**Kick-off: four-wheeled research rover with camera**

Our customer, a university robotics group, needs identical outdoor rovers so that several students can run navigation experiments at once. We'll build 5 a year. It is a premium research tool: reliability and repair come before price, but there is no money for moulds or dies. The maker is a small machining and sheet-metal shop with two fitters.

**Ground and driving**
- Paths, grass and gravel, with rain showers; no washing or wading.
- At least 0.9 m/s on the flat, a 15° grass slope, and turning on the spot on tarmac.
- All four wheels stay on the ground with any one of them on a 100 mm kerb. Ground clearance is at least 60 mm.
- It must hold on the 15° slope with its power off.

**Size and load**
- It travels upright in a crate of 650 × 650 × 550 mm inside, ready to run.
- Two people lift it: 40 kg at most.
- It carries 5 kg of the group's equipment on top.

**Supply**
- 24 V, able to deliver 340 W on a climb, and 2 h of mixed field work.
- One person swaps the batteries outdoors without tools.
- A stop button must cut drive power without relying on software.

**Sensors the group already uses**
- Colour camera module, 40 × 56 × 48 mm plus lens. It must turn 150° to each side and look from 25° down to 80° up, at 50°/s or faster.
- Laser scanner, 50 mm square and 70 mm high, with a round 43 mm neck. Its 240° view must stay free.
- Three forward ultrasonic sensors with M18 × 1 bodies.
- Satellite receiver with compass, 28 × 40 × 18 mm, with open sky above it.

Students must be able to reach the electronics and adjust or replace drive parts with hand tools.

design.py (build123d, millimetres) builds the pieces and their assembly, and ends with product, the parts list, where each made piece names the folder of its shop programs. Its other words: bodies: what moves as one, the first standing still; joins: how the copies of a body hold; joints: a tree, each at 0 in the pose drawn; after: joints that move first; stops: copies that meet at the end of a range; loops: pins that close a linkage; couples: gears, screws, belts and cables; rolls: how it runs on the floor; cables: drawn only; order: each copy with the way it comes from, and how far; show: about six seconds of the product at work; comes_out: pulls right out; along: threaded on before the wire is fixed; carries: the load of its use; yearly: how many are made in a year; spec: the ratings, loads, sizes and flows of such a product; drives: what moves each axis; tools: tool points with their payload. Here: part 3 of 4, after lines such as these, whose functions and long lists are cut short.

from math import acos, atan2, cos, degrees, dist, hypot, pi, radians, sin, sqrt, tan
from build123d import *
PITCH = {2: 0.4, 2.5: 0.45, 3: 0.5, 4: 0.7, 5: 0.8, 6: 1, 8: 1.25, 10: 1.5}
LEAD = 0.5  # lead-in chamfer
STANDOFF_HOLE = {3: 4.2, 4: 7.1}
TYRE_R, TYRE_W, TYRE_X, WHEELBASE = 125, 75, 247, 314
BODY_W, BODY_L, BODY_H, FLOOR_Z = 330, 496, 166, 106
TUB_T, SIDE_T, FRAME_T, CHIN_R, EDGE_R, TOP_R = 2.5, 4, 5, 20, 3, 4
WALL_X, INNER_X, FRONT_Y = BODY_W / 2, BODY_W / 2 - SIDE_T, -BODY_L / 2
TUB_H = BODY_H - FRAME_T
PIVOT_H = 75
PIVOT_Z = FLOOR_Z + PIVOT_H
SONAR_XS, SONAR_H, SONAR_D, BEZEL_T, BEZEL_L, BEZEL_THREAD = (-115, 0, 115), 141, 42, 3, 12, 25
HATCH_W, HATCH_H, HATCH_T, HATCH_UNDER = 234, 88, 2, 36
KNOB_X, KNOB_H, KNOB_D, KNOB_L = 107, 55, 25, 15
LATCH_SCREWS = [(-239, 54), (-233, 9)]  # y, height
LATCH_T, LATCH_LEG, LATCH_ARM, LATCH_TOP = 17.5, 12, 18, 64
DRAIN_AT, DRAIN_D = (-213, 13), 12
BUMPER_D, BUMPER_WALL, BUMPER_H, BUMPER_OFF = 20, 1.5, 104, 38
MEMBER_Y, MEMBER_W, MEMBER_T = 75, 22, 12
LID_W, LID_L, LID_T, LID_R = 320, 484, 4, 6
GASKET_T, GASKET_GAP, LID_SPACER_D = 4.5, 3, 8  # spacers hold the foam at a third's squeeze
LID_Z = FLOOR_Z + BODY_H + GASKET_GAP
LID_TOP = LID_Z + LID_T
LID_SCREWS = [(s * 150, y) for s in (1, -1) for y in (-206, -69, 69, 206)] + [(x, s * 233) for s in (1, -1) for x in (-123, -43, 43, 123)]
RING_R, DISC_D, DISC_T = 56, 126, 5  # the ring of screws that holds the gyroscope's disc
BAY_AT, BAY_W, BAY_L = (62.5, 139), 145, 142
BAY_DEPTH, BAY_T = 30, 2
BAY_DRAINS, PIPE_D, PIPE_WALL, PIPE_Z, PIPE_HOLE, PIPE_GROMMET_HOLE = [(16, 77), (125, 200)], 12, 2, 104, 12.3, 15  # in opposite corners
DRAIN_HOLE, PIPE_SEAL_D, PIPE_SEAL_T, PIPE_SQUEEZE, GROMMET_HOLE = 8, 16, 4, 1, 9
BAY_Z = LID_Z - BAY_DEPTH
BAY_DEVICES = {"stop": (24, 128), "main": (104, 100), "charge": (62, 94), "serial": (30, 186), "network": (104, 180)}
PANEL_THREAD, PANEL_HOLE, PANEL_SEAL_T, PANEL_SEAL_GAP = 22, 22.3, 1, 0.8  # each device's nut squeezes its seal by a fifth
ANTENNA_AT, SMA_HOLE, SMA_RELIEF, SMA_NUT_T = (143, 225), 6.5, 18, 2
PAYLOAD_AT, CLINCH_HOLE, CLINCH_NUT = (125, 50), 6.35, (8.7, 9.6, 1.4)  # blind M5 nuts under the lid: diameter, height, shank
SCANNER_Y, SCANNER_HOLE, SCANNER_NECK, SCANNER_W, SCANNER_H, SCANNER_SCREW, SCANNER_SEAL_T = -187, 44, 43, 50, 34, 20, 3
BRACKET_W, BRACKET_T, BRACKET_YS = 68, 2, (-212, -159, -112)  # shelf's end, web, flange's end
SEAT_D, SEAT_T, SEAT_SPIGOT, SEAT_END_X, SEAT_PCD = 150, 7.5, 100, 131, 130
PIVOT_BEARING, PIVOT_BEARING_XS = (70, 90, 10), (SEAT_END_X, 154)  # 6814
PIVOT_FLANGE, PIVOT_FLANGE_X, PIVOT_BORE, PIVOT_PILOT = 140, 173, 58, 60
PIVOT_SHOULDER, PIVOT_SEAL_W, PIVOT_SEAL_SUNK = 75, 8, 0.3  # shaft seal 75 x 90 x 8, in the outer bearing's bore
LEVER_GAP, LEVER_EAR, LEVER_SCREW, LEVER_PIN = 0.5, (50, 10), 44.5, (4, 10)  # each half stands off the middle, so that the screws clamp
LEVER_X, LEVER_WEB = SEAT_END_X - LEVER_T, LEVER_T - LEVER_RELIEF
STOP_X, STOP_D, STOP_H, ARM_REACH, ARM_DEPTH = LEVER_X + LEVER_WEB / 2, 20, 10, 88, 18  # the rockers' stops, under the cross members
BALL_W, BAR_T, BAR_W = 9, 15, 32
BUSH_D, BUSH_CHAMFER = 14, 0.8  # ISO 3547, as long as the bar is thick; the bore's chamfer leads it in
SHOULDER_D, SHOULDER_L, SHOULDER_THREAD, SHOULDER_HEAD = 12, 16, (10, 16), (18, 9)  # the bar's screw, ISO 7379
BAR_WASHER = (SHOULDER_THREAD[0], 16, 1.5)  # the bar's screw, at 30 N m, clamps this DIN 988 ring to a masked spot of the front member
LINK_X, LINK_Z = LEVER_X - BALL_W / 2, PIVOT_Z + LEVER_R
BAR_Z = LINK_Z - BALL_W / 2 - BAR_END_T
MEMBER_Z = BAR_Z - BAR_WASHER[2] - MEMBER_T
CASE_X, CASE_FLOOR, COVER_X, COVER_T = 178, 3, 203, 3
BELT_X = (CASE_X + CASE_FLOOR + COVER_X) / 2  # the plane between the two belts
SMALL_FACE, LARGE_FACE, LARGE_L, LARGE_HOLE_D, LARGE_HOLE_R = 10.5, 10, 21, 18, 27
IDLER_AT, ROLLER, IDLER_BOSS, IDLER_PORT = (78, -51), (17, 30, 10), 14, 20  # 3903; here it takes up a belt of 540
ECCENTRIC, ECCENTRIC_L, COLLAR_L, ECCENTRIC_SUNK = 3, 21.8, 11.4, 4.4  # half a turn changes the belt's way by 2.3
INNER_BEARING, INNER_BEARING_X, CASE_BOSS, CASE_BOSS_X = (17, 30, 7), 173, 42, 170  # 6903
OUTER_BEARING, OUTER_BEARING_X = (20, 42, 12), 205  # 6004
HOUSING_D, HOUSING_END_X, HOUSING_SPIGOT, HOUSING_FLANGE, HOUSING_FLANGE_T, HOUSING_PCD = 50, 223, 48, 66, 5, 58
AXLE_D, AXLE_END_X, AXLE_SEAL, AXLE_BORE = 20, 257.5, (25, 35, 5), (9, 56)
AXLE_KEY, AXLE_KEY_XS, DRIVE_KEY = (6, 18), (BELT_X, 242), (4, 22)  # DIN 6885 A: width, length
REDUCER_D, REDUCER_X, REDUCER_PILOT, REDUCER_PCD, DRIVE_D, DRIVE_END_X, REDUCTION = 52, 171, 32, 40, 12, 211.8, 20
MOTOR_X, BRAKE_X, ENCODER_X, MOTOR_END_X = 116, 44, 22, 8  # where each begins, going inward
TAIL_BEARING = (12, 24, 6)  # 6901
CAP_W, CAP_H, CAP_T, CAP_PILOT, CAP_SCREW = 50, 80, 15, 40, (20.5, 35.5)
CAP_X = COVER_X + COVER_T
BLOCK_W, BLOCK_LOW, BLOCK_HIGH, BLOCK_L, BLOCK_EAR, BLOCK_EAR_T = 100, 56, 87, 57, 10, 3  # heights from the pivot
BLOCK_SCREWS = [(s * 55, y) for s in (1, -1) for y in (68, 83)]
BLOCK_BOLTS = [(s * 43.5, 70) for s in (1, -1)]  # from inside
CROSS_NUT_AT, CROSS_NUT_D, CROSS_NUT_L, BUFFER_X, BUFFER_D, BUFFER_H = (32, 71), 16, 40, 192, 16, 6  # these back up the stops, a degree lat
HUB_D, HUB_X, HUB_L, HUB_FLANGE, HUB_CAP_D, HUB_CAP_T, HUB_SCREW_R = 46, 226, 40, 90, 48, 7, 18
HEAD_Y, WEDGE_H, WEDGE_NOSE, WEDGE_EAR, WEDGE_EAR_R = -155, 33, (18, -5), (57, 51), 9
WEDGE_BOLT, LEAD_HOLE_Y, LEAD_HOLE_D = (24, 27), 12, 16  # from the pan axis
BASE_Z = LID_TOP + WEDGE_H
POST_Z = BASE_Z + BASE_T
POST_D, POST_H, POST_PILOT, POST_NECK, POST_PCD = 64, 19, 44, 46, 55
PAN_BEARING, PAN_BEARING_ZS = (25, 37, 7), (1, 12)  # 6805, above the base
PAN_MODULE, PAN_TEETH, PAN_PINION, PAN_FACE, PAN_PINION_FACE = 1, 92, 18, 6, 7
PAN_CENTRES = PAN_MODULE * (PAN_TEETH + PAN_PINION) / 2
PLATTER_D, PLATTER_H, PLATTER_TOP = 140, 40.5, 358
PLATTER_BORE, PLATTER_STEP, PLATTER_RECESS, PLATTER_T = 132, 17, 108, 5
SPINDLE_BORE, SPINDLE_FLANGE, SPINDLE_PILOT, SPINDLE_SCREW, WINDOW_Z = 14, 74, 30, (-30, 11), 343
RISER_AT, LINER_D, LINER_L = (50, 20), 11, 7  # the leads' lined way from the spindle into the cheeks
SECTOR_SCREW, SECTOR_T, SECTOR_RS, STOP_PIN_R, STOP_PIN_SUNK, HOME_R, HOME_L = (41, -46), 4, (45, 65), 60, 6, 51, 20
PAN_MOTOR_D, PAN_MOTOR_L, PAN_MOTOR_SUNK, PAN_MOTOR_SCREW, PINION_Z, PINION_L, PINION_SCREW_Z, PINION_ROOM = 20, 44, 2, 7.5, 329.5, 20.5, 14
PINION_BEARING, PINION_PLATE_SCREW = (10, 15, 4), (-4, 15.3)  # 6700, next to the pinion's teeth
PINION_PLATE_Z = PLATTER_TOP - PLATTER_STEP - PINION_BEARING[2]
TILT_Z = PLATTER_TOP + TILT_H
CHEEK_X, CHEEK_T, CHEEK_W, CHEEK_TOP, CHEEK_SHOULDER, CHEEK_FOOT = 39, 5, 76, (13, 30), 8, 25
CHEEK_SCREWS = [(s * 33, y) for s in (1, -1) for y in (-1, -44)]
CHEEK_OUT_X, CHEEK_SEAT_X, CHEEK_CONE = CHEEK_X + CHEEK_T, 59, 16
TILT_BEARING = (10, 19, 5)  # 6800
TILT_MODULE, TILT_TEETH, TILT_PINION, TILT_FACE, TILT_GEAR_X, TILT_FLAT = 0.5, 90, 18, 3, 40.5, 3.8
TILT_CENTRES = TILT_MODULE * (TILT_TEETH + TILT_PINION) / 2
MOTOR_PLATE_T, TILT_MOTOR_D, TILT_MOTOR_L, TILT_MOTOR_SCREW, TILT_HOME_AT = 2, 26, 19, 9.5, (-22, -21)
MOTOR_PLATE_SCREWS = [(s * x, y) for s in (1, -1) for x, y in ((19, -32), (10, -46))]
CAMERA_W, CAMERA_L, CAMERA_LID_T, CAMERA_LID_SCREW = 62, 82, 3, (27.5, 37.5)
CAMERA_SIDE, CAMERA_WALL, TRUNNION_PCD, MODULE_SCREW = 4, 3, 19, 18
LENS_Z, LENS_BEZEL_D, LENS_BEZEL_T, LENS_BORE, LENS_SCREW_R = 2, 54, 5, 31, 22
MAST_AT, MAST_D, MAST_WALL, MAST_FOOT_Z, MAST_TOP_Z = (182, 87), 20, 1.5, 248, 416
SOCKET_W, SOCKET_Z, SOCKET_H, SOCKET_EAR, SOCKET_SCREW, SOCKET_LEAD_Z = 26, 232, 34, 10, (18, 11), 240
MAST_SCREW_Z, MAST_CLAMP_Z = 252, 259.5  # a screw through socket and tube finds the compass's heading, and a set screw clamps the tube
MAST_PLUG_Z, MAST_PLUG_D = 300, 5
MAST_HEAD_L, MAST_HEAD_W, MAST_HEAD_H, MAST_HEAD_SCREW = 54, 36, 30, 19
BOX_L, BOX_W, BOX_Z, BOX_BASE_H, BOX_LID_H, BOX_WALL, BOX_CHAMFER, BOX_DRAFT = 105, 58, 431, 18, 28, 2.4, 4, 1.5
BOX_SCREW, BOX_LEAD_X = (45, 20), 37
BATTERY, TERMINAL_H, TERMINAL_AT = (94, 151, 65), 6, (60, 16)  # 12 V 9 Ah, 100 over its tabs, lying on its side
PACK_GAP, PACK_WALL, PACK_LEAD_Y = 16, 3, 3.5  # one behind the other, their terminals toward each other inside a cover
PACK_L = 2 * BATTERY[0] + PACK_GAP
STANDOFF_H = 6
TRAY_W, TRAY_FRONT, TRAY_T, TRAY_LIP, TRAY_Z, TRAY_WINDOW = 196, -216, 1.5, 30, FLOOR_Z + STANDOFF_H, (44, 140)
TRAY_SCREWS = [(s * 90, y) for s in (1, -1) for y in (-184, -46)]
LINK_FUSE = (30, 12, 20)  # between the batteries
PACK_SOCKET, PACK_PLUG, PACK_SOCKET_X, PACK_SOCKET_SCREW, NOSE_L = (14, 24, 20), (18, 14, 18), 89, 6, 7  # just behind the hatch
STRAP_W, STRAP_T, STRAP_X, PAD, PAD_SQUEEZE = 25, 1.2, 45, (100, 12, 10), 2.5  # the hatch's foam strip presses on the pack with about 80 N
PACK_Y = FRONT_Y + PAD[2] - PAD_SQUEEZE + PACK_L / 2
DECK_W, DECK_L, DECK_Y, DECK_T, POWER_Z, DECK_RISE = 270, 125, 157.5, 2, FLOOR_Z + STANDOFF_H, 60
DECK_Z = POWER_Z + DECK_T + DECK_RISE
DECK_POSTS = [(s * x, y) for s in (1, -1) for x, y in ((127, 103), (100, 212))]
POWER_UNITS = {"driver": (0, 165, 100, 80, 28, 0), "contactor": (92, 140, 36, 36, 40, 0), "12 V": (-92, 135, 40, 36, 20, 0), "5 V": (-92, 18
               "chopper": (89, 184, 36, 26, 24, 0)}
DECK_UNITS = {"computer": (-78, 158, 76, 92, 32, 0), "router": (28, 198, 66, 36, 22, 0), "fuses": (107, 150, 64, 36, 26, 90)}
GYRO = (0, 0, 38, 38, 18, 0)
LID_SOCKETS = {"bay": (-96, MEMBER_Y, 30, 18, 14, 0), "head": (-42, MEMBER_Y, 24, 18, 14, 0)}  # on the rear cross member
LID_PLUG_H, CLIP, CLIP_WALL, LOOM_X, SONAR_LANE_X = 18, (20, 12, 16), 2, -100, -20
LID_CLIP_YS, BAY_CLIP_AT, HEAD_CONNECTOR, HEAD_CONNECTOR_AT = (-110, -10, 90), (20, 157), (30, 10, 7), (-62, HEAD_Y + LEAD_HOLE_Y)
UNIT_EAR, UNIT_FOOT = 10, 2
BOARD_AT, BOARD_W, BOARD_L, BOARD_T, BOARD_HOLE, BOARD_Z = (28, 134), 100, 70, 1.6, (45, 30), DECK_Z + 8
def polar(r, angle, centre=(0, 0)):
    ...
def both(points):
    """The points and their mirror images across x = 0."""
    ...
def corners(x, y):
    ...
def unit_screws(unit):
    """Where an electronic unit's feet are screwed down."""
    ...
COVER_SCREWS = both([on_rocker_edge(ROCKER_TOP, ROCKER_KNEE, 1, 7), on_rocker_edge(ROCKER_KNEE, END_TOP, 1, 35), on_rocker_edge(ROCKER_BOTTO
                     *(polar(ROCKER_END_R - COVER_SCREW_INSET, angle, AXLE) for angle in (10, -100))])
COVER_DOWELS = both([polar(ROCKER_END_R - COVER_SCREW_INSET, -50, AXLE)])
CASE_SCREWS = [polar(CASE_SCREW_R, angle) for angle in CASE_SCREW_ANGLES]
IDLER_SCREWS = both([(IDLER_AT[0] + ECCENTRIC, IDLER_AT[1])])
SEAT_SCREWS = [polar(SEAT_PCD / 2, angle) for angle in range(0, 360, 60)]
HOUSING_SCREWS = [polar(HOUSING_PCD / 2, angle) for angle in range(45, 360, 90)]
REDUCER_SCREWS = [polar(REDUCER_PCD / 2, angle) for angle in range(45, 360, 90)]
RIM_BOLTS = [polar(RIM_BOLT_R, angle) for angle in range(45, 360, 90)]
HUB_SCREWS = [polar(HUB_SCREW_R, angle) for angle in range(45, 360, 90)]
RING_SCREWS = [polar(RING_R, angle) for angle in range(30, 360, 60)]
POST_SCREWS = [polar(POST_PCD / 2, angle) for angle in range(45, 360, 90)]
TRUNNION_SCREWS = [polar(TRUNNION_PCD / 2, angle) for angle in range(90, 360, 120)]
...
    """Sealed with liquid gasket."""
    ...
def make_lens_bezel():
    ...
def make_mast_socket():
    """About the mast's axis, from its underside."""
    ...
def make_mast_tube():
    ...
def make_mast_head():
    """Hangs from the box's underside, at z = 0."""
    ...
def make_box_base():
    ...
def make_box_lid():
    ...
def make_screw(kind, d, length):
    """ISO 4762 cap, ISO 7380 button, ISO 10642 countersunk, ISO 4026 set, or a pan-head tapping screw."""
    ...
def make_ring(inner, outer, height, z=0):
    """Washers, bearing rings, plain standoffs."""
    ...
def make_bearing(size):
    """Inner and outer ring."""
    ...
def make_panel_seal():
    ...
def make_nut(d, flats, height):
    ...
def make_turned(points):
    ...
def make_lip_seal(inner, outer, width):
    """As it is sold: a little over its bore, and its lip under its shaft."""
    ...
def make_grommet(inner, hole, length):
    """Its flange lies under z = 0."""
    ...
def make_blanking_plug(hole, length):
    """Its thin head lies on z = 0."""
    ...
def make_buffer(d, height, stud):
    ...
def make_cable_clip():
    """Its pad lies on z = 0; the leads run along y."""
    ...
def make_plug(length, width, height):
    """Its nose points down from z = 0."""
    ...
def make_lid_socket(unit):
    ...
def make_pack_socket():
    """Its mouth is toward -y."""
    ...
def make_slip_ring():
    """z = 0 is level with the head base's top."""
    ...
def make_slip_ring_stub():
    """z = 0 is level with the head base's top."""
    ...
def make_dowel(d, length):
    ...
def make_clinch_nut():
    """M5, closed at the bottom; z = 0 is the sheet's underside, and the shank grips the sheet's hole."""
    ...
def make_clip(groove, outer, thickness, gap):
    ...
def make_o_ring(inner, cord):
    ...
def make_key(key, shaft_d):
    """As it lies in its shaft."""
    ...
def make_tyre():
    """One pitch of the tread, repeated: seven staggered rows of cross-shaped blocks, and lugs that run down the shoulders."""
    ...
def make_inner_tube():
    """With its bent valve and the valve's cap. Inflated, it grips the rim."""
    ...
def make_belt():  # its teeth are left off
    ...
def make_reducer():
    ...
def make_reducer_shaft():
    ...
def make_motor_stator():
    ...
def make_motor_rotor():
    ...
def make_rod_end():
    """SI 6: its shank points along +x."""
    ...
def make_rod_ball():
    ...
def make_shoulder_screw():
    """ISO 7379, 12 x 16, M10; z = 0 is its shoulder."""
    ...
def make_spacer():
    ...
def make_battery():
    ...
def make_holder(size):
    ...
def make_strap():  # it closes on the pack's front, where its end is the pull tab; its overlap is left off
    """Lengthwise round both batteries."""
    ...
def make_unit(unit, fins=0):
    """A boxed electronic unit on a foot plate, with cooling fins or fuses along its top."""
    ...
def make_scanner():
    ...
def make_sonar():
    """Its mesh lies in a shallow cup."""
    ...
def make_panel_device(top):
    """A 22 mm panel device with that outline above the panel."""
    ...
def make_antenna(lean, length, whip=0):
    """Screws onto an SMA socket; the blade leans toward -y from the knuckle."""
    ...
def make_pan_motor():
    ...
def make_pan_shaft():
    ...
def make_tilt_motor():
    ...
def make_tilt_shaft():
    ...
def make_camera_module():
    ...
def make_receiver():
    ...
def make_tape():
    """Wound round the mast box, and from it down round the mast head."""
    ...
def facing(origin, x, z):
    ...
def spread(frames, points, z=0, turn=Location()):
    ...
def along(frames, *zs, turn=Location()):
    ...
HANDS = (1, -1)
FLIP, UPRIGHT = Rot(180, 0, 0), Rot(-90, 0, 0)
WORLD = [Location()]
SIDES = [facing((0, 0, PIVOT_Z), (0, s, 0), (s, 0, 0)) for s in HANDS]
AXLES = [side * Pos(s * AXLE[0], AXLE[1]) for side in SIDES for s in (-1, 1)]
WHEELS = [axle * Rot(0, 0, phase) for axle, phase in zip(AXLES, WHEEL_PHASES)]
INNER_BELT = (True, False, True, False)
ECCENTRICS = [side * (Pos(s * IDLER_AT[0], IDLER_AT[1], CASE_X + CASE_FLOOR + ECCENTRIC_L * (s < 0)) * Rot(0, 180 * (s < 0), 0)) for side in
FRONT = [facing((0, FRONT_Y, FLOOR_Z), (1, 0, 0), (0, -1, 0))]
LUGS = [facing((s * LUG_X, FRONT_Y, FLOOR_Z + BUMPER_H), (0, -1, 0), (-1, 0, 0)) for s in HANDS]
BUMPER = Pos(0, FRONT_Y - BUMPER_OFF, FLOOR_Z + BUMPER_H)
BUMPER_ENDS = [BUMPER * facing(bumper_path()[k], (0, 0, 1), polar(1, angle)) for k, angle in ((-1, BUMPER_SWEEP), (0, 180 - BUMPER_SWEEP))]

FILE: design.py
ROD_ENDS = [place for s in HANDS for place in (facing((s * LINK_X, 0, LINK_Z), (0, -1, 0), (-s, 0, 0)), facing((s * LINK_X, -MEMBER_Y, LINK_Z), (0, 1, 0), (0, 0, 1)))]
LINKS = [facing((s * LINK_X, 0, LINK_Z), (1, 0, 0), (0, -1, 0)) for s in HANDS]
HEAD = [Pos(0, HEAD_Y, 0)]
CHEEKS = [facing((0, HEAD_Y, TILT_Z), (0, s, 0), (s, 0, 0)) for s in HANDS]
WINDOWS = [facing((0, HEAD_Y, WINDOW_Z), (0, 0, 1), polar(s, WINDOW_ANGLE)) for s in HANDS]
CAMERA = Pos(0, HEAD_Y, TILT_Z)
LENS = [facing((0, HEAD_Y - CAMERA_L / 2, TILT_Z + LENS_Z), (1, 0, 0), (0, -1, 0))]
PAN_MOTOR = Pos(-PAN_CENTRES, HEAD_Y, PLATTER_TOP - PAN_MOTOR_SUNK)
PAN_PINION_AT = Pos(-PAN_CENTRES, HEAD_Y, PINION_Z) * Rot(0, 0, 180 / PAN_PINION)
TILT_MOTOR = CHEEKS[0] * Pos(0, -TILT_CENTRES, CHEEK_OUT_X + MOTOR_PLATE_T)
MAST_BOX = [Pos(*MAST_AT, BOX_Z)]
GYRO_AT = Pos(0, 0, LID_Z - DISC_T) * FLIP
BATTERY_Z = TRAY_Z + TRAY_T + STRAP_T + BATTERY[2] / 2
PACK = [Pos(0, PACK_Y, BATTERY_Z)]
PACK_PLUG_AT = facing((PACK_SOCKET_X, TRAY_FRONT, TRAY_Z + TRAY_T + PACK_SOCKET[2] / 2), (0, 0, 1), (0, -1, 0))
MEMBER_TOP = MEMBER_Z + MEMBER_T
PINION_PLATE = [Pos(-PAN_CENTRES, HEAD_Y, PINION_PLATE_Z)]
CLIPS = [*spread(WORLD, [(SONAR_LANE_X, -MEMBER_Y), (SONAR_LANE_X, MEMBER_Y)], MEMBER_Z, FLIP), *spread(WORLD, [(LOOM_X, y) for y in LID_CLIP_YS], LID_Z, FLIP),
         Pos(*BAY_CLIP_AT, BAY_Z) * Rot(0, 0, 90) * FLIP]


def in_bay(name):
    return Pos(*BAY_DEVICES[name], BAY_Z + BAY_T + PANEL_SEAL_GAP)


def on_shelf(unit, z):
    return Pos(unit[0], unit[1], z + DECK_T) * Rot(0, 0, unit[5])


def on_member(name, z=0):
    return Pos(*LID_SOCKETS[name][:2], MEMBER_TOP + z)


def copies_of(part, places):
    return [place * part for place in places]


if __name__ == "__main__":
    pivot_rings, inner_rings, outer_rings, tail_rings, pan_rings, tilt_rings, roller_rings, pinion_rings = map(
        make_bearing, (PIVOT_BEARING, INNER_BEARING, OUTER_BEARING, TAIL_BEARING, PAN_BEARING, TILT_BEARING, ROLLER, PINION_BEARING))
    data_socket = make_panel_device([(14, 0), (14, 3), (11, 3), (11, 9), (7, 12)])
    assembly = Compound(children=[
        Pos(0, 0, FLOOR_Z) * make_tub(),  # Tub-1
        SIDES[0] * Pos(0, -PIVOT_H, INNER_X) * make_left_wall(),  # Left wall-1
        SIDES[1] * Pos(0, -PIVOT_H, INNER_X) * make_right_wall(),  # Right wall-1
        Pos(0, 0, FLOOR_Z + TUB_H) * make_top_frame(),  # Top frame-1
        Pos(0, -MEMBER_Y, MEMBER_Z) * make_front_member(),  # Front member-1
        Pos(0, MEMBER_Y, MEMBER_Z) * make_cross_member(),  # Cross member-1
        *copies_of(make_ring(4, STANDOFF_HOLE[4], STANDOFF_H), spread(WORLD, TRAY_SCREWS + DECK_POSTS, FLOOR_Z)),  # Floor standoff
        *copies_of(make_grommet(PIPE_D - 0.3, PIPE_GROMMET_HOLE, TUB_T), spread(WORLD, BAY_DRAINS, FLOOR_Z + TUB_T, FLIP)),  # Pipe grommet
        *copies_of(make_drain_pipe(), spread(WORLD, BAY_DRAINS, PIPE_Z)),  # Drain pipe
        *copies_of(make_cable_clip(), CLIPS),  # Cable clip
        Pos(INNER_X, FRONT_Y + TUB_T, FLOOR_Z) * make_left_latch_block(),  # Left latch block-1
        Pos(-INNER_X, FRONT_Y + TUB_T, FLOOR_Z) * make_right_latch_block(),  # Right latch block-1
        *copies_of(make_screw("sunk", 4, 10), [side * Pos(s * y, h - PIVOT_H, WALL_X) for s, side in zip(HANDS, SIDES) for y, h in LATCH_SCREWS]),  # Latch screw
        *copies_of(make_turned([(0, -6), (DRAIN_D / 2 + 0.2, -6, LEAD), (DRAIN_D / 2 + 0.2, -1), (0, -1)]), [side * Pos(s * DRAIN_AT[0], DRAIN_AT[1] - PIVOT_H, WALL_X) for s, side in zip(HANDS, SIDES)]),  # Drain plug
        Pos(0, FRONT_Y, FLOOR_Z) * make_hatch(),  # Hatch-1
        FRONT[0] * Pos(0, BATTERY_Z - FLOOR_Z, 0) * FLIP * make_hatch_pad(),  # Hatch pad-1
        *copies_of(make_knob(), spread(FRONT, both([(KNOB_X, KNOB_H)]), HATCH_T)),  # Knob
        *copies_of(make_sonar_bezel(), spread(FRONT, [(x, SONAR_H) for x in SONAR_XS])),  # Sonar bezel
        *copies_of(make_sonar(), spread(FRONT, [(x, SONAR_H) for x in SONAR_XS])),  # Sonar
        *copies_of(make_nut(BEZEL_THREAD, 30, 4), spread(FRONT, [(x, SONAR_H) for x in SONAR_XS], -TUB_T, FLIP)),  # Bezel nut
        *copies_of(make_nut(18, 24, 4), spread(FRONT, [(x, SONAR_H) for x in SONAR_XS], -BEZEL_L, FLIP)),  # Sonar nut
        BUMPER * make_bumper(),  # Bumper-1
        *copies_of(make_bumper_lug(), LUGS),  # Bumper lug
        *copies_of(make_turned([(0, -10), (BUMPER_D / 2 - BUMPER_WALL + 0.045, -10, 1), (BUMPER_D / 2 - BUMPER_WALL + 0.045, 0), (BUMPER_D / 2, 0), (BUMPER_D / 2, 2, 0.8), (0, 2)]), BUMPER_ENDS),  # Tube plug
        *copies_of(make_screw("cap", 5, 10), spread(FRONT, LUG_SCREWS, -TUB_T, FLIP)),  # Lug screw

        *copies_of(make_pivot_seat(), along(SIDES, WALL_X)),  # Pivot seat
        *copies_of(make_screw("cap", 5, 10), spread(SIDES, SEAT_SCREWS, INNER_X, FLIP)),  # Seat screw
        *copies_of(pivot_rings[0], along(SIDES, *PIVOT_BEARING_XS)),  # Pivot bearing inner
        *copies_of(pivot_rings[1], along(SIDES, *PIVOT_BEARING_XS)),  # Pivot bearing outer
        *copies_of(make_pivot_spacer(), along(SIDES, PIVOT_BEARING_XS[0] + PIVOT_BEARING[2])),  # Pivot spacer
        *copies_of(make_lip_seal(PIVOT_SHOULDER, PIVOT_BEARING[1], PIVOT_SEAL_W), along(SIDES, WALL_X + SEAT_T - PIVOT_SEAL_SUNK - PIVOT_SEAL_W)),  # Pivot seal
        *copies_of(make_pivot(), along(SIDES, CASE_X)),  # Pivot
        *copies_of(make_lever(), along(SIDES, LEVER_X)),  # Lever

        *copies_of(make_dowel(*LEVER_PIN), spread(SIDES, [(0, PIVOT_BORE / 2 + 0.3)], STOP_X, UPRIGHT)),  # Lever dowel
        *copies_of(make_lever_cap(), along(SIDES, LEVER_X)),  # Lever cap
        *copies_of(make_screw("cap", 5, 20), spread(SIDES, both([(LEVER_SCREW, LEVER_EAR[1])]), STOP_X, UPRIGHT)),  # Lever screw
        *copies_of(make_buffer(STOP_D, STOP_H, 10), spread(SIDES, both([(MEMBER_Y, MEMBER_Z - PIVOT_Z)]), STOP_X, UPRIGHT)),  # Stop buffer
        *copies_of(make_reducer(), SIDES),  # Reducer
        *copies_of(make_reducer_shaft(), SIDES),  # Reducer shaft
        *copies_of(make_motor_stator(), SIDES),  # Motor stator
        *copies_of(make_motor_rotor(), SIDES),  # Motor rotor
        *copies_of(make_ring(6.4, 44, BRAKE_X - ENCODER_X, ENCODER_X), SIDES),  # Motor brake
        *copies_of(make_turned([(0, MOTOR_END_X), (20, MOTOR_END_X, 1), (20, ENCODER_X), (3.2, ENCODER_X), (3.2, MOTOR_END_X + 2), (0, MOTOR_END_X + 2)]), SIDES),  # Motor encoder
        *copies_of(make_screw("sunk", 5, 16), spread(SIDES, REDUCER_SCREWS, CASE_X + 1.5)),  # Reducer screw
        *copies_of(make_rocker_case(), along(SIDES, CASE_X)),  # Rocker case
        *copies_of(make_screw("sunk", 5, 14), spread(SIDES, CASE_SCREWS, PIVOT_FLANGE_X, FLIP)),  # Case screw
        *copies_of(make_key(DRIVE_KEY, DRIVE_D), along(SIDES, BELT_X)),  # Drive key
        *copies_of(make_small_pulley(), [side * Pos(0, 0, BELT_X) * turn for side in SIDES for turn in (FLIP, Location())]),  # Small pulley
        *copies_of(inner_rings[0], along(WHEELS, INNER_BEARING_X)),  # Case bearing inner
        *copies_of(inner_rings[1], along(WHEELS, INNER_BEARING_X)),  # Case bearing outer
        *copies_of(make_axle(), along(WHEELS, INNER_BEARING_X)),  # Axle
        *copies_of(make_key(AXLE_KEY, AXLE_D + 0.1), along(WHEELS, *AXLE_KEY_XS)),  # Axle key
        *copies_of(make_large_pulley(), [wheel * Pos(0, 0, BELT_X) * Rot(0 if inner else 180, 0, 0) * Pos(0, 0, -LARGE_L / 2) for wheel, inner in zip(WHEELS, INNER_BELT)]),  # Large pulley
        *copies_of(make_belt(), [side * Pos(0, 0, BELT_X) * Rot(0, angle, 0) * Pos(0, 0, 1) for side in SIDES for angle in (180, 0)]),  # Belt
        *copies_of(make_eccentric(), ECCENTRICS),  # Eccentric
        *copies_of(roller_rings[0], along(ECCENTRICS, COLLAR_L)),  # Roller inner
        *copies_of(roller_rings[1], along(ECCENTRICS, COLLAR_L)),  # Roller outer
        *copies_of(make_screw("cap", 4, 25), spread(SIDES, IDLER_SCREWS[::-1], CASE_X + CASE_FLOOR + ECCENTRIC_L - ECCENTRIC_SUNK)),  # Eccentric screw
        *copies_of(make_dowel(3, 8), spread(SIDES, COVER_DOWELS, COVER_X - 5.2)),  # Cover dowel
        *copies_of(make_rocker_cover(), along(SIDES, COVER_X)),  # Rocker cover
        *copies_of(make_screw("sunk", 3, 8), spread(SIDES, COVER_SCREWS, CAP_X)),  # Cover screw
        *copies_of(make_blanking_plug(IDLER_PORT, COVER_T), spread(SIDES, IDLER_SCREWS, CAP_X)),  # Port plug
        *copies_of(make_bearing_housing(), along(AXLES, CAP_X)),  # Bearing housing
        *copies_of(make_screw("sunk", 3, 8), spread(AXLES, HOUSING_SCREWS, COVER_X, FLIP)),  # Housing screw
        *copies_of(outer_rings[0], along(WHEELS, OUTER_BEARING_X)),  # Cover bearing inner
        *copies_of(outer_rings[1], along(WHEELS, OUTER_BEARING_X)),  # Cover bearing outer
        *copies_of(make_lip_seal(*AXLE_SEAL), along(WHEELS, HOUSING_END_X - AXLE_SEAL[2] - LEAD)),  # Axle seal
        *copies_of(make_seal_sleeve(), along(WHEELS, OUTER_BEARING_X + OUTER_BEARING[2])),  # Seal sleeve
        *copies_of(make_pulley_spacer(), along(SIDES, CAP_X - 2)),  # Pulley spacer
        *copies_of(tail_rings[0], along(SIDES, CAP_X)),  # Tail bearing inner
        *copies_of(tail_rings[1], along(SIDES, CAP_X)),  # Tail bearing outer
        *copies_of(make_ring(4.3, 15, 1.2), along(SIDES, CAP_X + TAIL_BEARING[2])),  # Shaft washer
        *copies_of(make_screw("button", 4, 10), along(SIDES, CAP_X + TAIL_BEARING[2] + 1.2)),  # Shaft screw
        *copies_of(make_drive_cap(), along(SIDES, CAP_X)),  # Drive cap
        *copies_of(make_screw("cap", 3, 20), spread(SIDES, corners(*CAP_SCREW), CAP_X + CAP_T)),  # Drive cap screw
        *copies_of(make_stop_block(), along(SIDES, WALL_X)),  # Stop block
        *copies_of(make_screw("cap", 3, 8), spread(SIDES, BLOCK_SCREWS, WALL_X + BLOCK_EAR_T)),  # Block screw
        *copies_of(make_screw("cap", 5, 14), spread(SIDES, BLOCK_BOLTS, INNER_X, FLIP)),  # Block bolt
        *copies_of(make_cross_nut(), spread(SIDES, both([CROSS_NUT_AT]), WALL_X + BLOCK_L - CROSS_NUT_L)),  # Cross nut
        *copies_of(make_buffer(BUFFER_D, BUFFER_H, 18), spread(SIDES, both([(CROSS_NUT_AT[0], BLOCK_LOW)]), BUFFER_X, UPRIGHT)),  # Buffer
        Pos(0, -MEMBER_Y, BAR_Z) * make_differential_bar(),  # Differential bar-1
        Pos(0, -MEMBER_Y, BAR_Z) * make_turned([(SHOULDER_D / 2 + 0.02, 0), (BUSH_D / 2 + 0.02, 0, 0.3), (BUSH_D / 2 + 0.02, BAR_T), (SHOULDER_D / 2 + 0.02, BAR_T, LEAD)]),  # Bar bush-1
        Pos(0, -MEMBER_Y, MEMBER_TOP) * make_ring(BAR_WASHER[0] + 0.1, *BAR_WASHER[1:]),  # Bar washer-1
        Pos(0, -MEMBER_Y, BAR_Z) * make_shoulder_screw(),  # Bar screw-1
        *copies_of(make_rod_end(), ROD_ENDS),  # Rod end
        *copies_of(make_rod_ball(), ROD_ENDS),  # Rod end ball
        *copies_of(make_screw("cap", 6, 16), along(ROD_ENDS, BALL_W / 2)),  # Ball screw
        *copies_of(make_turned([(0, -35), (3, -35, 0.6), (3, 0), (0, 0)]), along(LINKS, (MEMBER_Y + 35) / 2)),  # Link rod
        *copies_of(make_nut(6, 10, 3), along(LINKS, 30, MEMBER_Y - 33)),  # Link nut

        *copies_of(make_hub(), along(WHEELS, HUB_X)),  # Hub
        *copies_of(make_inner_rim(), along(WHEELS, TYRE_X)),  # Inner rim
        *copies_of(make_outer_rim(), along(WHEELS, TYRE_X)),  # Outer rim
        *copies_of(make_tyre(), along(WHEELS, TYRE_X)),  # Tyre
        *copies_of(make_inner_tube(), along(WHEELS, TYRE_X)),  # Inner tube
        *copies_of(make_screw("sunk", 5, 20), spread(WHEELS, RIM_BOLTS, HUB_X + HUB_L)),  # Rim bolt
        *copies_of(make_ring(6.4, 26, 2), along(WHEELS, AXLE_END_X + 0.5)),  # Axle washer
        *copies_of(make_screw("cap", 6, 16), along(WHEELS, AXLE_END_X + 2.5)),  # Axle screw
        *copies_of(make_hub_cap(), along(WHEELS, HUB_X + HUB_L)),  # Hub cap
        *copies_of(make_screw("cap", 4, 12), spread(WHEELS, HUB_SCREWS, HUB_X + HUB_L + HUB_CAP_T)),  # Hub cap screw

        Pos(0, PACK_Y, TRAY_Z) * make_battery_tray(),  # Battery tray-1
        Pos(PACK_SOCKET_X, TRAY_FRONT + PACK_SOCKET[1] / 2, TRAY_Z + TRAY_T) * make_pack_socket(),  # Battery socket-1
        *copies_of(make_screw("button", 3, 4), spread(WORLD, PACK_SOCKET_SCREWS, TRAY_Z, FLIP)),  # Battery socket screw
        PACK_PLUG_AT * make_plug(*PACK_PLUG),  # Battery plug-1
        *copies_of(make_screw("button", 4, 6), spread(WORLD, TRAY_SCREWS, TRAY_Z + TRAY_T)),  # Tray screw
        *copies_of(make_battery(), [PACK[0] * Rot(0, 0, 90 * s) * Pos(-PACK_L / 2, 0) for s in HANDS]),  # Battery
        PACK[0] * make_terminal_cover(),  # Terminal cover-1
        PACK[0] * Pos(0, (LINK_FUSE[1] - PACK_GAP) / 2, TERMINAL_AT[1]) * make_holder(LINK_FUSE),  # Battery fuse-1
        *copies_of(make_strap(), spread(PACK, both([(STRAP_X, 0)]))),  # Battery strap
        Pos(0, DECK_Y, POWER_Z) * make_power_tray(),  # Power tray-1
        *copies_of(make_spacer(), spread(WORLD, DECK_POSTS, POWER_Z + DECK_T)),  # Deck spacer
        on_shelf(POWER_UNITS["driver"], POWER_Z) * make_unit(POWER_UNITS["driver"], 9),  # Motor driver-1
        on_shelf(POWER_UNITS["contactor"], POWER_Z) * make_unit(POWER_UNITS["contactor"]),  # Contactor-1
        on_shelf(POWER_UNITS["12 V"], POWER_Z) * make_unit(POWER_UNITS["12 V"], 4),  # Main converter-1
        on_shelf(POWER_UNITS["5 V"], POWER_Z) * make_unit(POWER_UNITS["5 V"], 4),  # Logic converter-1
        on_shelf(POWER_UNITS["chopper"], POWER_Z) * make_unit(POWER_UNITS["chopper"], 4),  # Brake chopper-1
        *copies_of(make_screw("button", 3, 6), spread(WORLD, [p for unit in POWER_UNITS.values() for p in unit_screws(unit)], POWER_Z + DECK_T + UNIT_FOOT)),  # Power unit screw
        Pos(0, DECK_Y, DECK_Z) * make_computer_deck(),  # Computer deck-1
        *copies_of(make_screw("button", 4, 10), spread(WORLD, DECK_POSTS, DECK_Z + DECK_T)),  # Deck screw
        on_shelf(DECK_UNITS["computer"], DECK_Z) * make_unit(DECK_UNITS["computer"], 9),  # Computer-1
        on_shelf(DECK_UNITS["router"], DECK_Z) * make_unit(DECK_UNITS["router"]),  # Router-1
        on_shelf(DECK_UNITS["fuses"], DECK_Z) * make_unit(DECK_UNITS["fuses"], 4),  # Fuse block-1
        *copies_of(make_screw("button", 3, 6), spread(WORLD, [p for unit in DECK_UNITS.values() for p in unit_screws(unit)], DECK_Z + DECK_T + UNIT_FOOT)),  # Deck unit screw
        *copies_of(make_ring(3, STANDOFF_HOLE[3], 8), spread(WORLD, BOARD_SCREWS, DECK_Z)),  # Board standoff
        Pos(*BOARD_AT, BOARD_Z) * make_controller_board(),  # Controller board-1
        *copies_of(make_screw("button", 3, 6), spread(WORLD, BOARD_SCREWS, BOARD_Z + BOARD_T)),  # Board screw
        on_member("bay") * make_lid_socket(LID_SOCKETS["bay"]),  # Bay socket-1
        on_member("head") * make_lid_socket(LID_SOCKETS["head"]),  # Head socket-1
        *copies_of(make_screw("button", 3, 8), spread(WORLD, LID_SOCKET_SCREWS, MEMBER_TOP + UNIT_FOOT)),  # Lid socket screw
        on_member("bay", LID_SOCKETS["bay"][4]) * make_plug(*LID_SOCKETS["bay"][2:4], LID_PLUG_H),  # Bay plug-1
        on_member("head", LID_SOCKETS["head"][4]) * make_plug(*LID_SOCKETS["head"][2:4], LID_PLUG_H),  # Head plug-1

        Pos(0, 0, FLOOR_Z + BODY_H) * make_lid_gasket(),  # Lid gasket-1
        *copies_of(make_ring(4.3, LID_SPACER_D, GASKET_GAP), spread(WORLD, LID_SCREWS, FLOOR_Z + BODY_H)),  # Lid spacer
        Pos(0, 0, LID_Z) * make_lid(),  # Lid-1
        *copies_of(make_clinch_nut(), spread(WORLD, corners(*PAYLOAD_AT), LID_Z)),  # Payload nut
        *copies_of(make_screw("sunk", 4, 12), spread(WORLD, LID_SCREWS, LID_TOP)),  # Lid screw
        Pos(*BAY_AT, BAY_Z) * make_bay(),  # Bay-1
        *copies_of(make_pipe_seal(), spread(WORLD, BAY_DRAINS, BAY_Z - PIPE_SEAL_T)),  # Pipe seal
        *copies_of(make_panel_seal(), spread(WORLD, BAY_DEVICES.values(), BAY_Z + BAY_T)),  # Panel seal
        in_bay("stop") * make_panel_device([(14, 0), (14, 12), (9, 14), (9, 24), (20, 26), (20, 33), (17, 36), (9, 38)]),  # Stop button-1
        in_bay("main") * make_panel_device([(14.5, 0), (14.5, 5), (11, 7), (10, 14)]),  # Main switch-1
        in_bay("charge") * make_panel_device([(14, 0), (14, 3), (12, 3), (12, 10)]),  # Charge socket-1
        *copies_of(data_socket, [in_bay("serial"), in_bay("network")]),  # Service socket
        *copies_of(make_nut(PANEL_THREAD, 27, 4), spread(WORLD, BAY_DEVICES.values(), BAY_Z, FLIP)),  # Panel nut
        *copies_of(make_turned([(0, -10), (2, -10), (2, -2), (4.5, -2), (4.5, 0), (3.175, 0), (3.175, 11, 0.4), (0, 11)]), spread(WORLD, both([ANTENNA_AT]), LID_Z)),  # Antenna socket
        *copies_of(make_nut(6.35, 8, SMA_NUT_T), spread(WORLD, both([ANTENNA_AT]), LID_TOP)),  # Antenna nut
        Pos(*ANTENNA_AT, LID_TOP + SMA_NUT_T) * make_antenna(0, 186, 36),  # Long antenna-1
        Pos(-ANTENNA_AT[0], ANTENNA_AT[1], LID_TOP + SMA_NUT_T) * make_antenna(30, 110),  # Short antenna-1
        Pos(0, 0, LID_Z - DISC_T) * make_gyro_disc(),  # Gyro disc-1
        *copies_of(make_screw("sunk", 5, 10), spread(WORLD, RING_SCREWS, LID_TOP)),  # Ring screw
        Pos(RING_R, 0, LID_TOP) * make_screw("sunk", 4, 10),  # Index screw-1
        GYRO_AT * make_unit(GYRO),  # Gyroscope-1
        *copies_of(make_screw("button", 3, 6), spread([GYRO_AT], unit_screws(GYRO), UNIT_FOOT)),  # Gyro screw
        Pos(0, HEAD_Y, LID_Z) * make_scanner_bracket(),  # Scanner bracket-1
        Pos(0, SCANNER_Y, LID_Z - BRACKET_T - SCANNER_H) * make_scanner(),  # Scanner-1
        Pos(0, SCANNER_Y, LID_Z - BRACKET_T) * make_scanner_seal(),  # Scanner seal-1
        *copies_of(make_screw("button", 3, 6), spread(WORLD, SCANNER_SCREWS, LID_Z - 2 * BRACKET_T - SCANNER_H, FLIP)),  # Scanner screw
        Pos(0, HEAD_Y + LEAD_HOLE_Y, LID_Z - BRACKET_T) * make_grommet(LEAD_HOLE_D - 4, LEAD_HOLE_D, BRACKET_T + LID_T),  # Head grommet-1
        Pos(*HEAD_CONNECTOR_AT, LID_Z - HEAD_CONNECTOR[2] / 2) * make_holder(HEAD_CONNECTOR),  # Head connector-1

        Pos(0, HEAD_Y, LID_TOP) * make_wedge(),  # Wedge-1
        *copies_of(make_screw("cap", 5, 45), spread(WORLD, WEDGE_BOLTS, LID_Z - BRACKET_T, FLIP)),  # Wedge bolt
        Pos(0, HEAD_Y, BASE_Z) * make_head_base(),  # Head base-1
        *copies_of(make_screw("cap", 4, 12), spread(HEAD, both([WEDGE_EAR]), POST_Z)),  # Ear screw
        Pos(0, HEAD_Y + STOP_PIN_R, BASE_Z) * make_dowel(4, 16),  # Fixed stop pin-1
        Pos(0, HEAD_Y, POST_Z) * make_pan_post(),  # Pan post-1
        Pos(0, HEAD_Y, POST_Z + POST_H - PAN_FACE) * make_pan_gear(),  # Pan gear-1
        *copies_of(make_screw("sunk", 3, 22), spread(HEAD, POST_SCREWS, BASE_Z, FLIP)),  # Post screw
        *copies_of(pan_rings[0], along(HEAD, *(POST_Z + z for z in PAN_BEARING_ZS))),  # Pan bearing inner
        *copies_of(pan_rings[1], along(HEAD, *(POST_Z + z for z in PAN_BEARING_ZS))),  # Pan bearing outer
        Pos(0, HEAD_Y, POST_Z + PAN_BEARING_ZS[0] + PAN_BEARING[2]) * make_pan_spacer(),  # Pan spacer-1
        Pos(0, HEAD_Y, POST_Z) * make_spindle(),  # Spindle-1
        Pos(0, HEAD_Y, POST_Z) * make_slip_ring(),  # Slip ring-1
        Pos(0, HEAD_Y, POST_Z) * make_slip_ring_stub(),  # Slip ring stub-1
        Pos(0, HEAD_Y, POST_Z + PAN_BEARING_ZS[0] - 1.2) * make_clip(23.9, 28.6, 1.2, 3),  # Spindle circlip-1
        Pos(0, HEAD_Y, PLATTER_TOP) * make_platter(),  # Platter-1
        *copies_of(make_ring(9.6, LINER_D + 0.1, LINER_L), [*along(WINDOWS, SPINDLE_BORE / 2), *spread(HEAD, RISERS, PLATTER_TOP - LINER_L)]),  # Lead liner
        *copies_of(make_screw("sunk", 4, 10), spread(HEAD, SPINDLE_SCREWS, PLATTER_TOP)),  # Spindle screw
        Pos(0, HEAD_Y, PLATTER_TOP - PLATTER_STEP - SECTOR_T) * make_stop_sector(),  # Stop sector-1
        *copies_of(make_screw("sunk", 3, 20), spread(HEAD, both([SECTOR_SCREW]), PLATTER_TOP)),  # Sector screw
        Pos(0, HEAD_Y - STOP_PIN_R, PLATTER_TOP - PLATTER_STEP + STOP_PIN_SUNK - 26) * make_dowel(4, 26),  # Moving stop pin-1
        *copies_of(make_ring(0, 5, HOME_L), [Pos(0, HEAD_Y - HOME_R, POST_Z + 5), CHEEKS[1] * Pos(*TILT_HOME_AT, CAMERA_W / 2 + 1)]),  # Home switch
        CHEEKS[1] * Pos(*TILT_HOME_AT, CHEEK_OUT_X) * make_nut(5, 8, 2.7),  # Switch nut-1
        *copies_of(make_ring(0, 6, 3), [Pos(0, HEAD_Y - HOME_R, POST_Z - 3), CHEEKS[1] * Pos(*TILT_HOME_AT, CAMERA_W / 2 - 3)]),  # Home magnet
        PAN_MOTOR * make_pan_motor(),  # Pan motor-1
        PAN_MOTOR * Rot(0, 0, 180 / PAN_PINION) * make_pan_shaft(),  # Pan motor shaft-1
        *copies_of(make_screw("button", 2.5, 6), spread([PAN_MOTOR], [(0, s * PAN_MOTOR_SCREW) for s in HANDS], PAN_MOTOR_SUNK - PLATTER_T, FLIP)),  # Pan motor screw
        PAN_PINION_AT * make_pan_pinion(),  # Pan pinion-1
        PAN_PINION_AT * Pos(5.5, 0, PINION_SCREW_Z) * Rot(0, 90, 0) * make_screw("set", 3, 4),  # Pinion set screw-1
        PINION_PLATE[0] * make_pinion_plate(),  # Pinion plate-1
        PINION_PLATE[0] * pinion_rings[0],  # Pinion bearing inner-1
        PINION_PLATE[0] * pinion_rings[1],  # Pinion bearing outer-1
        *copies_of(make_screw("cap", 4, 10), spread(PINION_PLATE, PINION_PLATE_SCREWS, 0, FLIP)),  # Pinion plate screw
        *copies_of(make_cheek_plate(), along(CHEEKS, CHEEK_X)),  # Cheek plate
        *copies_of(make_screw("cap", 3, 10), spread(HEAD, corners(CHEEK_X + CHEEK_T / 2, CHEEK_FOOT), PLATTER_TOP - PLATTER_T, FLIP)),  # Cheek foot screw
        *copies_of(make_cheek_cover(), CHEEKS),  # Cheek cover
        *copies_of(make_screw("cap", 3, 20), spread(CHEEKS, CHEEK_SCREWS, CHEEK_SEAT_X)),  # Cheek cover screw
        *copies_of(tilt_rings[0], along(CHEEKS, CHEEK_X - TILT_BEARING[2])),  # Tilt bearing inner
        *copies_of(tilt_rings[1], along(CHEEKS, CHEEK_X - TILT_BEARING[2])),  # Tilt bearing outer
        *copies_of(make_trunnion(), along(CHEEKS, CAMERA_W / 2)),  # Trunnion
        *copies_of(make_screw("sunk", 2.5, 6), spread(CHEEKS, TRUNNION_SCREWS, CHEEK_X - TILT_BEARING[2] - 0.5)),  # Trunnion screw
        CHEEKS[1] * make_ring(4.2, 5.55, 20, CAMERA_W / 2 - CAMERA_SIDE),  # Lead sleeve-1
        CHEEKS[0] * Pos(0, 0, TILT_GEAR_X) * make_tilt_gear(),  # Tilt gear-1
        CHEEKS[0] * Pos(*TILT_PIN, TILT_GEAR_X) * make_dowel(3, 6),  # Tilt stop pin-1
        CHEEKS[0] * Pos(0, 0, TILT_GEAR_X + TILT_FACE + 0.05) * make_clip(8, 16, 1, 6.6),  # Gear clip-1
        CHEEKS[0] * Pos(0, 0, CHEEK_OUT_X) * make_motor_plate(),  # Motor plate-1
        *copies_of(make_screw("button", 3, 6), spread(CHEEKS[:1], MOTOR_PLATE_SCREWS, CHEEK_OUT_X + MOTOR_PLATE_T)),  # Motor plate screw
        TILT_MOTOR * make_tilt_motor(),  # Tilt motor-1
        TILT_MOTOR * Rot(0, 0, 90) * make_tilt_shaft(),  # Tilt motor shaft-1
        *copies_of(make_screw("cap", 2, 5), spread([TILT_MOTOR], both([(TILT_MOTOR_SCREW, 0)]), -MOTOR_PLATE_T, FLIP)),  # Tilt motor screw
        CHEEKS[0] * Pos(0, -TILT_CENTRES, TILT_GEAR_X - 0.2) * Rot(0, 0, 90) * make_tilt_pinion(),  # Tilt pinion-1
        CAMERA * make_camera_box(),  # Camera box-1
        CAMERA * make_camera_module(),  # Camera module-1
        *copies_of(make_screw("sunk", 3, 8), spread([CAMERA], [(0, s * MODULE_SCREW) for s in HANDS], -CAMERA_W / 2, FLIP)),  # Module screw
        CAMERA * Pos(0, 0, CAMERA_W / 2 - CAMERA_LID_T) * make_camera_lid(),  # Camera lid-1
        *copies_of(make_screw("sunk", 2.5, 8), spread([CAMERA], corners(*CAMERA_LID_SCREW), CAMERA_W / 2)),  # Camera lid screw
        LENS[0] * make_lens_bezel(),  # Lens bezel-1
        LENS[0] * make_ring(0, 34, 2, 1.2),  # Window-1
        LENS[0] * Pos(0, 0, 0.6) * make_o_ring(30, 1.5),  # Window seal-1
        *copies_of(make_screw("cap", 3, 5), spread(LENS, LENS_SCREWS, LENS_BEZEL_T - 3)),  # Bezel screw

        SIDES[0] * Pos(MAST_AT[1], SOCKET_LEAD_Z - PIVOT_Z, INNER_X) * make_grommet(6, GROMMET_HOLE, 12),  # Mast grommet-1
        Pos(*MAST_AT, SOCKET_Z) * make_mast_socket(),  # Mast socket-1
        *copies_of(make_screw("cap", 3, 8), spread(SIDES[:1], [(y, z - PIVOT_Z) for y, z in SOCKET_SCREWS], WALL_X + BLOCK_EAR_T)),  # Socket screw

        Pos(*MAST_AT, MAST_FOOT_Z) * make_mast_tube(),  # Mast tube-1
        Pos(*MAST_AT, MAST_SCREW_Z) * UPRIGHT * Pos(0, 0, SOCKET_W / 2) * make_screw("button", 3, 6),  # Mast screw-1
        Pos(*MAST_AT, MAST_CLAMP_Z) * UPRIGHT * Pos(0, 0, MAST_D / 2 + 4) * make_screw("set", 4, 4),  # Mast set screw-1
        Pos(*MAST_AT, MAST_PLUG_Z) * Rot(90, 0, 0) * Pos(0, 0, MAST_D / 2) * make_blanking_plug(MAST_PLUG_D, MAST_WALL),  # Mast plug-1
        MAST_BOX[0] * make_mast_head(),  # Mast head-1
        MAST_BOX[0] * make_box_base(),  # Box base-1
        *copies_of(make_screw("tapping", 2.9, 9.5), spread(MAST_BOX, both([(MAST_HEAD_SCREW, 10)]), BOX_WALL)),  # Mast head screw
        MAST_BOX[0] * Pos(0, 0, BOX_WALL) * make_receiver(),  # Receiver-1
        MAST_BOX[0] * make_box_lid(),  # Box lid-1
        *copies_of(make_screw("tapping", 2.9, 13), spread(MAST_BOX, corners(*BOX_SCREW), BOX_BASE_H - 4, FLIP)),  # Box screw
        MAST_BOX[0] * make_tape(),  # Tape-1
    ])


# ---- The product
BLUE, SKY, BLACK, GREY, BRIGHT, STAINLESS = "#2f4cae paint", "#3579cc paint", "#25272b anodised", "#8d9399 anodised", "aluminium", "stainless steel"
SHEET, BAR, HARD_BAR, TURNED_STEEL = "aluminium 5052-H32", "aluminium 6061-T6", "aluminium 7075-T6", "stainless steel 303"
GEARMOTOR = "brushless motor 24 V 150 W 3200 rpm with two-stage planetary gearbox 52 mm 20:1 with long shaft, spring brake 0.6 N m and 500-line encoder"
PAN_GEARMOTOR, TILT_GEARMOTOR = "geared DC motor 20 mm 12 V 5 W 100:1 with encoder", "flat geared DC motor 26 mm 12 V 2 W 100:1 with encoder"
TYRE, SLIP_RING = "block-tread tyre 10 x 3 (3.00-4), 250 x 75, with inner tube and bent valve TR87", "capsule slip ring 15.5 x 21, 24 ways 2 A, gold contacts, for video"
X, Y, Z = [1, 0, 0], [0, 1, 0], [0, 0, 1]
FORE, LOW = [0, -1, 0], [0, 0, -1]
SIDE_NAMES, WHEEL_NAMES = ("left", "right"), ("left front", "left rear", "right rear", "right front")


def made(material, finish, **more):
    return {"material": material, "finish": finish, **more}


def bought(name, material, finish, grams, **more):
    return {"bought": name, "material": material, "finish": finish, "grams": grams, **more}


def thread(male, d, start, end, pitch=None):
    return {"male": male, "d": d, "pitch": pitch or PITCH[d], "from": list(start), "to": list(end)}


def threads(d, points, top, bottom):
    return [thread(False, d, (x, y, top), (x, y, bottom)) for x, y in points]


PANEL = [thread(True, PANEL_THREAD, (0, 0, 0), (0, 0, -10), 1.5)]
SMA = [thread(False, 6.35, (0, 0, 0), (0, 0, 8), 0.706)]
MADE = {
    "Tub": made(SHEET, BLUE), "Left wall": made(SHEET, BLUE), "Right wall": made(SHEET, BLUE), "Top frame": made(SHEET, BLUE), "Cross member": made(BAR, BLUE),
    "Left latch block": made(BAR, BRIGHT, threads=[thread(False, 6, (KNOB_X - INNER_X, 0, KNOB_H), (KNOB_X - INNER_X, LATCH_T, KNOB_H))]),
    "Right latch block": made(BAR, BRIGHT, threads=[thread(False, 6, (INNER_X - KNOB_X, 0, KNOB_H), (INNER_X - KNOB_X, LATCH_T, KNOB_H))]),
    "Hatch": made(SHEET, SKY), "Hatch pad": made("foam", "black foam"), "Knob": made(TURNED_STEEL, STAINLESS, threads=[thread(True, 6, (0, 0, -2.5), (0, 0, -16))]),
    "Sonar bezel": made(BAR, BRIGHT, threads=[thread(False, 18, (0, 0, BEZEL_T), (0, 0, -BEZEL_L), 1), thread(True, BEZEL_THREAD, (0, 0, -2.5), (0, 0, -BEZEL_L), 1.5)]),
    "Bumper": made("stainless steel 304", STAINLESS), "Bumper lug": made("stainless steel 304", STAINLESS),
    "Pivot seat": made(BAR, BRIGHT), "Pivot": made(HARD_BAR, BRIGHT), "Pivot spacer": made(BAR, BRIGHT), "Lever": made(BAR, BRIGHT), "Lever cap": made(BAR, BRIGHT),
    "Rocker case": made(BAR, GREY), "Rocker cover": made(SHEET, GREY), "Bearing housing": made(BAR, GREY),
    "Small pulley": made(HARD_BAR, BRIGHT), "Large pulley": made(HARD_BAR, BRIGHT), "Axle": made("steel C45", "blackened steel"), "Eccentric": made(HARD_BAR, BRIGHT),
    "Seal sleeve": made(TURNED_STEEL, STAINLESS), "Pulley spacer": made(TURNED_STEEL, STAINLESS), "Drive cap": made(BAR, BLACK), "Stop block": made(BAR, BLACK),
    "Cross nut": made(BAR, BRIGHT), "Differential bar": made(BAR, BRIGHT),
    "Hub": made(BAR, BRIGHT), "Inner rim": made(BAR, BLACK), "Outer rim": made(BAR, BLACK), "Hub cap": made(BAR, BRIGHT),
    "Battery tray": made(SHEET, BRIGHT), "Power tray": made(SHEET, BRIGHT), "Computer deck": made(SHEET, BRIGHT), "Controller board": made("FR4", "green plastic"),
    "Lid gasket": made("foam", "#1c2c66 foam"), "Lid": made(SHEET, BLUE), "Bay": made(SHEET, BLUE), "Gyro disc": made(SHEET, BRIGHT), "Scanner bracket": made(SHEET, BRIGHT),
    "Scanner seal": made("foam", "black foam"), "Pipe seal": made("foam", "black foam"), "Drain pipe": made(BAR, BRIGHT), "Terminal cover": made("ASA", "black plastic"),
    "Wedge": made(BAR, BRIGHT), "Head base": made(BAR, BRIGHT), "Pan post": made(BAR, BRIGHT), "Pan gear": made(HARD_BAR, BRIGHT), "Spindle": made(BAR, BRIGHT), "Pan spacer": made(BAR, BRIGHT),
    "Platter": made(BAR, BRIGHT), "Stop sector": made(SHEET, BRIGHT), "Pan pinion": made("brass C360", "brass"), "Pinion plate": made(SHEET, BRIGHT),
    "Cheek plate": made(BAR, BRIGHT), "Cheek cover": made(BAR, BLACK),
    "Trunnion": made(TURNED_STEEL, STAINLESS), "Tilt gear": made("brass C360", "brass"), "Motor plate": made(SHEET, BRIGHT), "Tilt pinion": made(TURNED_STEEL, STAINLESS),
    "Camera box": made(BAR, BLACK), "Camera lid": made(BAR, BLACK), "Lens bezel": made(BAR, BLACK),
    "Mast socket": made(BAR, BLACK), "Mast tube": made(BAR, BLACK), "Mast head": made("ASA", "black plastic"), "Box base": made("ASA", "#3c3f45 plastic"), "Box lid": made("ASA", "#3c3f45 plastic"),
    "Front member": made(BAR, BLUE),
}
# Machine screws, link rods and the pan's home switch go in with medium thread locker, which also seals the holes that are tapped through. The knobs stay dry.
SCREWS = {
    "ISO4762": {"Lug screw": "M5x10", "Seat screw": "M5x10", "Lever screw": "M5x20", "Block screw": "M3x8", "Block bolt": "M5x14",
                "Ball screw": "M6x16", "Axle screw": "M6x16", "Hub cap screw": "M4x12", "Drive cap screw": "M3x20", "Pinion plate screw": "M4x10",
                "Wedge bolt": "M5x45", "Ear screw": "M4x12", "Cheek foot screw": "M3x10", "Cheek cover screw": "M3x20", "Tilt motor screw": "M2x5", "Bezel screw": "M3x5", "Socket screw": "M3x8"},
    "ISO10642": {"Latch screw": "M4x10", "Reducer screw": "M5x16", "Case screw": "M5x14", "Cover screw": "M3x8", "Housing screw": "M3x8", "Rim bolt": "M5x20", "Lid screw": "M4x12",
                 "Ring screw": "M5x10", "Index screw": "M4x10", "Post screw": "M3x22", "Spindle screw": "M4x10", "Sector screw": "M3x20", "Trunnion screw": "M2.5x6",
                 "Module screw": "M3x8", "Camera lid screw": "M2.5x8"},
    "ISO7380": {"Shaft screw": "M4x10", "Tray screw": "M4x6", "Power unit screw": "M3x6", "Deck screw": "M4x10", "Deck unit screw": "M3x6", "Board screw": "M3x6",
                "Gyro screw": "M3x6", "Scanner screw": "M3x6", "Pan motor screw": "M2.5x6", "Motor plate screw": "M3x6", "Mast screw": "M3x6", "Battery socket screw": "M3x4", "Lid socket screw": "M3x8"},
    "ISO4026": {"Pinion set screw": "M3x4", "Mast set screw": "M4x4"},
    "TAPPING": {"Mast head screw": "2.9x9.5", "Box screw": "2.9x13"},
}
HEAD_HARDWARE = {"Fixed stop pin": "ISO2338 4x16", "Moving stop pin": "ISO2338 4x26", "Tilt stop pin": "ISO2338 3x6", "Switch nut": "ISO4035 M5"}  # stainless, as the head stands in the weather
STANDARD = {"Floor standoff": "STANDOFF M4x6", "Board standoff": "STANDOFF M3x8", "Cover dowel": "ISO2338 3x8", "Lever dowel": "ISO2338 4x10",
            "Link rod": "ROD M6x35", "Link nut": "ISO4035 M6", "Home magnet": "MAGNET 6x3", "Gear clip": "DIN6799 8", "Window seal": "ORING 30x1.5",
            "Eccentric screw": "ISO4762 M4x25 class 12.9",  # tightened to 4 N m, as its clamp alone holds the belt's tension
            **{f"{name} bearing {ring}": f"BEARING {number}" for name, number in (("Case", 6903), ("Cover", 6004), ("Tail", 6901), ("Pan", 6805), ("Tilt", 6800)) for ring in ("inner", "outer")}}
UNITS = {
    "Drain plug": bought("blanking plug 12 mm", "rubber EPDM", "black rubber", 1), "Port plug": bought("blanking plug 20 mm", "rubber EPDM", "black rubber", 1.5),
    "Mast plug": bought("blanking plug 5 mm", "rubber EPDM", "black rubber", 0.1), "Panel seal": bought("sealing washer 22 x 28 x 1", "rubber EPDM", "black rubber", 0.3),
    "Head grommet": bought("cable grommet 12 x 16", "rubber EPDM", "black rubber", 1), "Cable clip": bought("self-adhesive cable clip 16 x 12", "PA6", "white plastic", 1.5),
    "Mast grommet": bought("cable grommet 6 x 9, long neck", "rubber EPDM", "black rubber", 1), "Pipe grommet": bought("grommet 12 x 15", "rubber EPDM", "black rubber", 0.5),
    "Lead sleeve": bought("sleeving 4.2 x 5.5", "silicone", "black rubber", 0.3), "Lead liner": bought("sleeving 9.6 x 11 as a cable bush", "silicone", "black rubber", 0.2),
    "Lid spacer": bought("spacer ring 4.3 x 8 x 3", "aluminium", BRIGHT, 0.3),
    "Payload nut": bought("blind self-clinching nut M5", TURNED_STEEL, STAINLESS, 3.5, threads=threads(5, [(0, 0)], CLINCH_NUT[2], 2 - CLINCH_NUT[1])),
    "Tube plug": bought("ribbed tube plug 20 x 1.5", "LDPE", "black plastic", 2),
    "Sonar": bought("ultrasonic range sensor M18 5 V 15 mA, I2C", "ABS", "#55585e plastic", 12, threads=[thread(True, 18, (0, 0, 1.5), (0, 0, -24), 1)]),
    "Bezel nut": bought("lock nut M25 x 1.5", "PA6", "grey plastic", 2, threads=[thread(False, BEZEL_THREAD, (0, 0, 0), (0, 0, 4), 1.5)]),
    "Sonar nut": bought("lock nut M18 x 1", "PA6", "grey plastic", 1, threads=[thread(False, 18, (0, 0, 0), (0, 0, 4), 1)]),
    "Pivot bearing inner": bought("ball bearing 6814-2RS 70 x 90 x 10", "bearing steel 100Cr6", "steel", 55),
    "Pivot bearing outer": bought("ball bearing 6814-2RS 70 x 90 x 10", "bearing steel 100Cr6", "steel", 80),
    "Pivot seal": bought("shaft seal 75 x 90 x 8", "rubber NBR", "black rubber", 22),
    "Axle seal": bought("shaft seal 25 x 35 x 5", "rubber NBR", "black rubber", 4),
    "Reducer": bought(GEARMOTOR, "steel", "steel", 540, threads=threads(5, REDUCER_SCREWS, REDUCER_X, REDUCER_X - 10)),
    "Reducer shaft": bought(GEARMOTOR, "steel", "steel", 90, threads=threads(4, [(0, 0)], DRIVE_END_X, DRIVE_END_X - 10)),
    "Motor stator": bought(GEARMOTOR, "steel", "black paint", 540), "Motor rotor": bought(GEARMOTOR, "steel", "steel", 190),
    "Motor brake": bought(GEARMOTOR, "steel", "zinc steel", 130), "Motor encoder": bought(GEARMOTOR, "PA6", "black plastic", 25),
    "Drive key": bought("parallel key DIN 6885 A 4 x 4 x 22", "steel C45", "steel", 3), "Axle key": bought("parallel key DIN 6885 A 6 x 6 x 18", "steel C45", "steel", 5),
    "Belt": bought("polyurethane timing belt with carbon cord 540-5MGT-9, 800 N", "rubber PU", "black rubber", 16),
    **{f"Roller {ring}": bought("double-row ball bearing 3903-2RS 17 x 30 x 10", "bearing steel 100Cr6", "steel", grams) for ring, grams in (("inner", 9), ("outer", 17))},
    **{f"Pinion bearing {ring}": bought("ball bearing 6700-2RS 10 x 15 x 4", "bearing steel 100Cr6", "steel", grams) for ring, grams in (("inner", 0.7), ("outer", 1.2))},
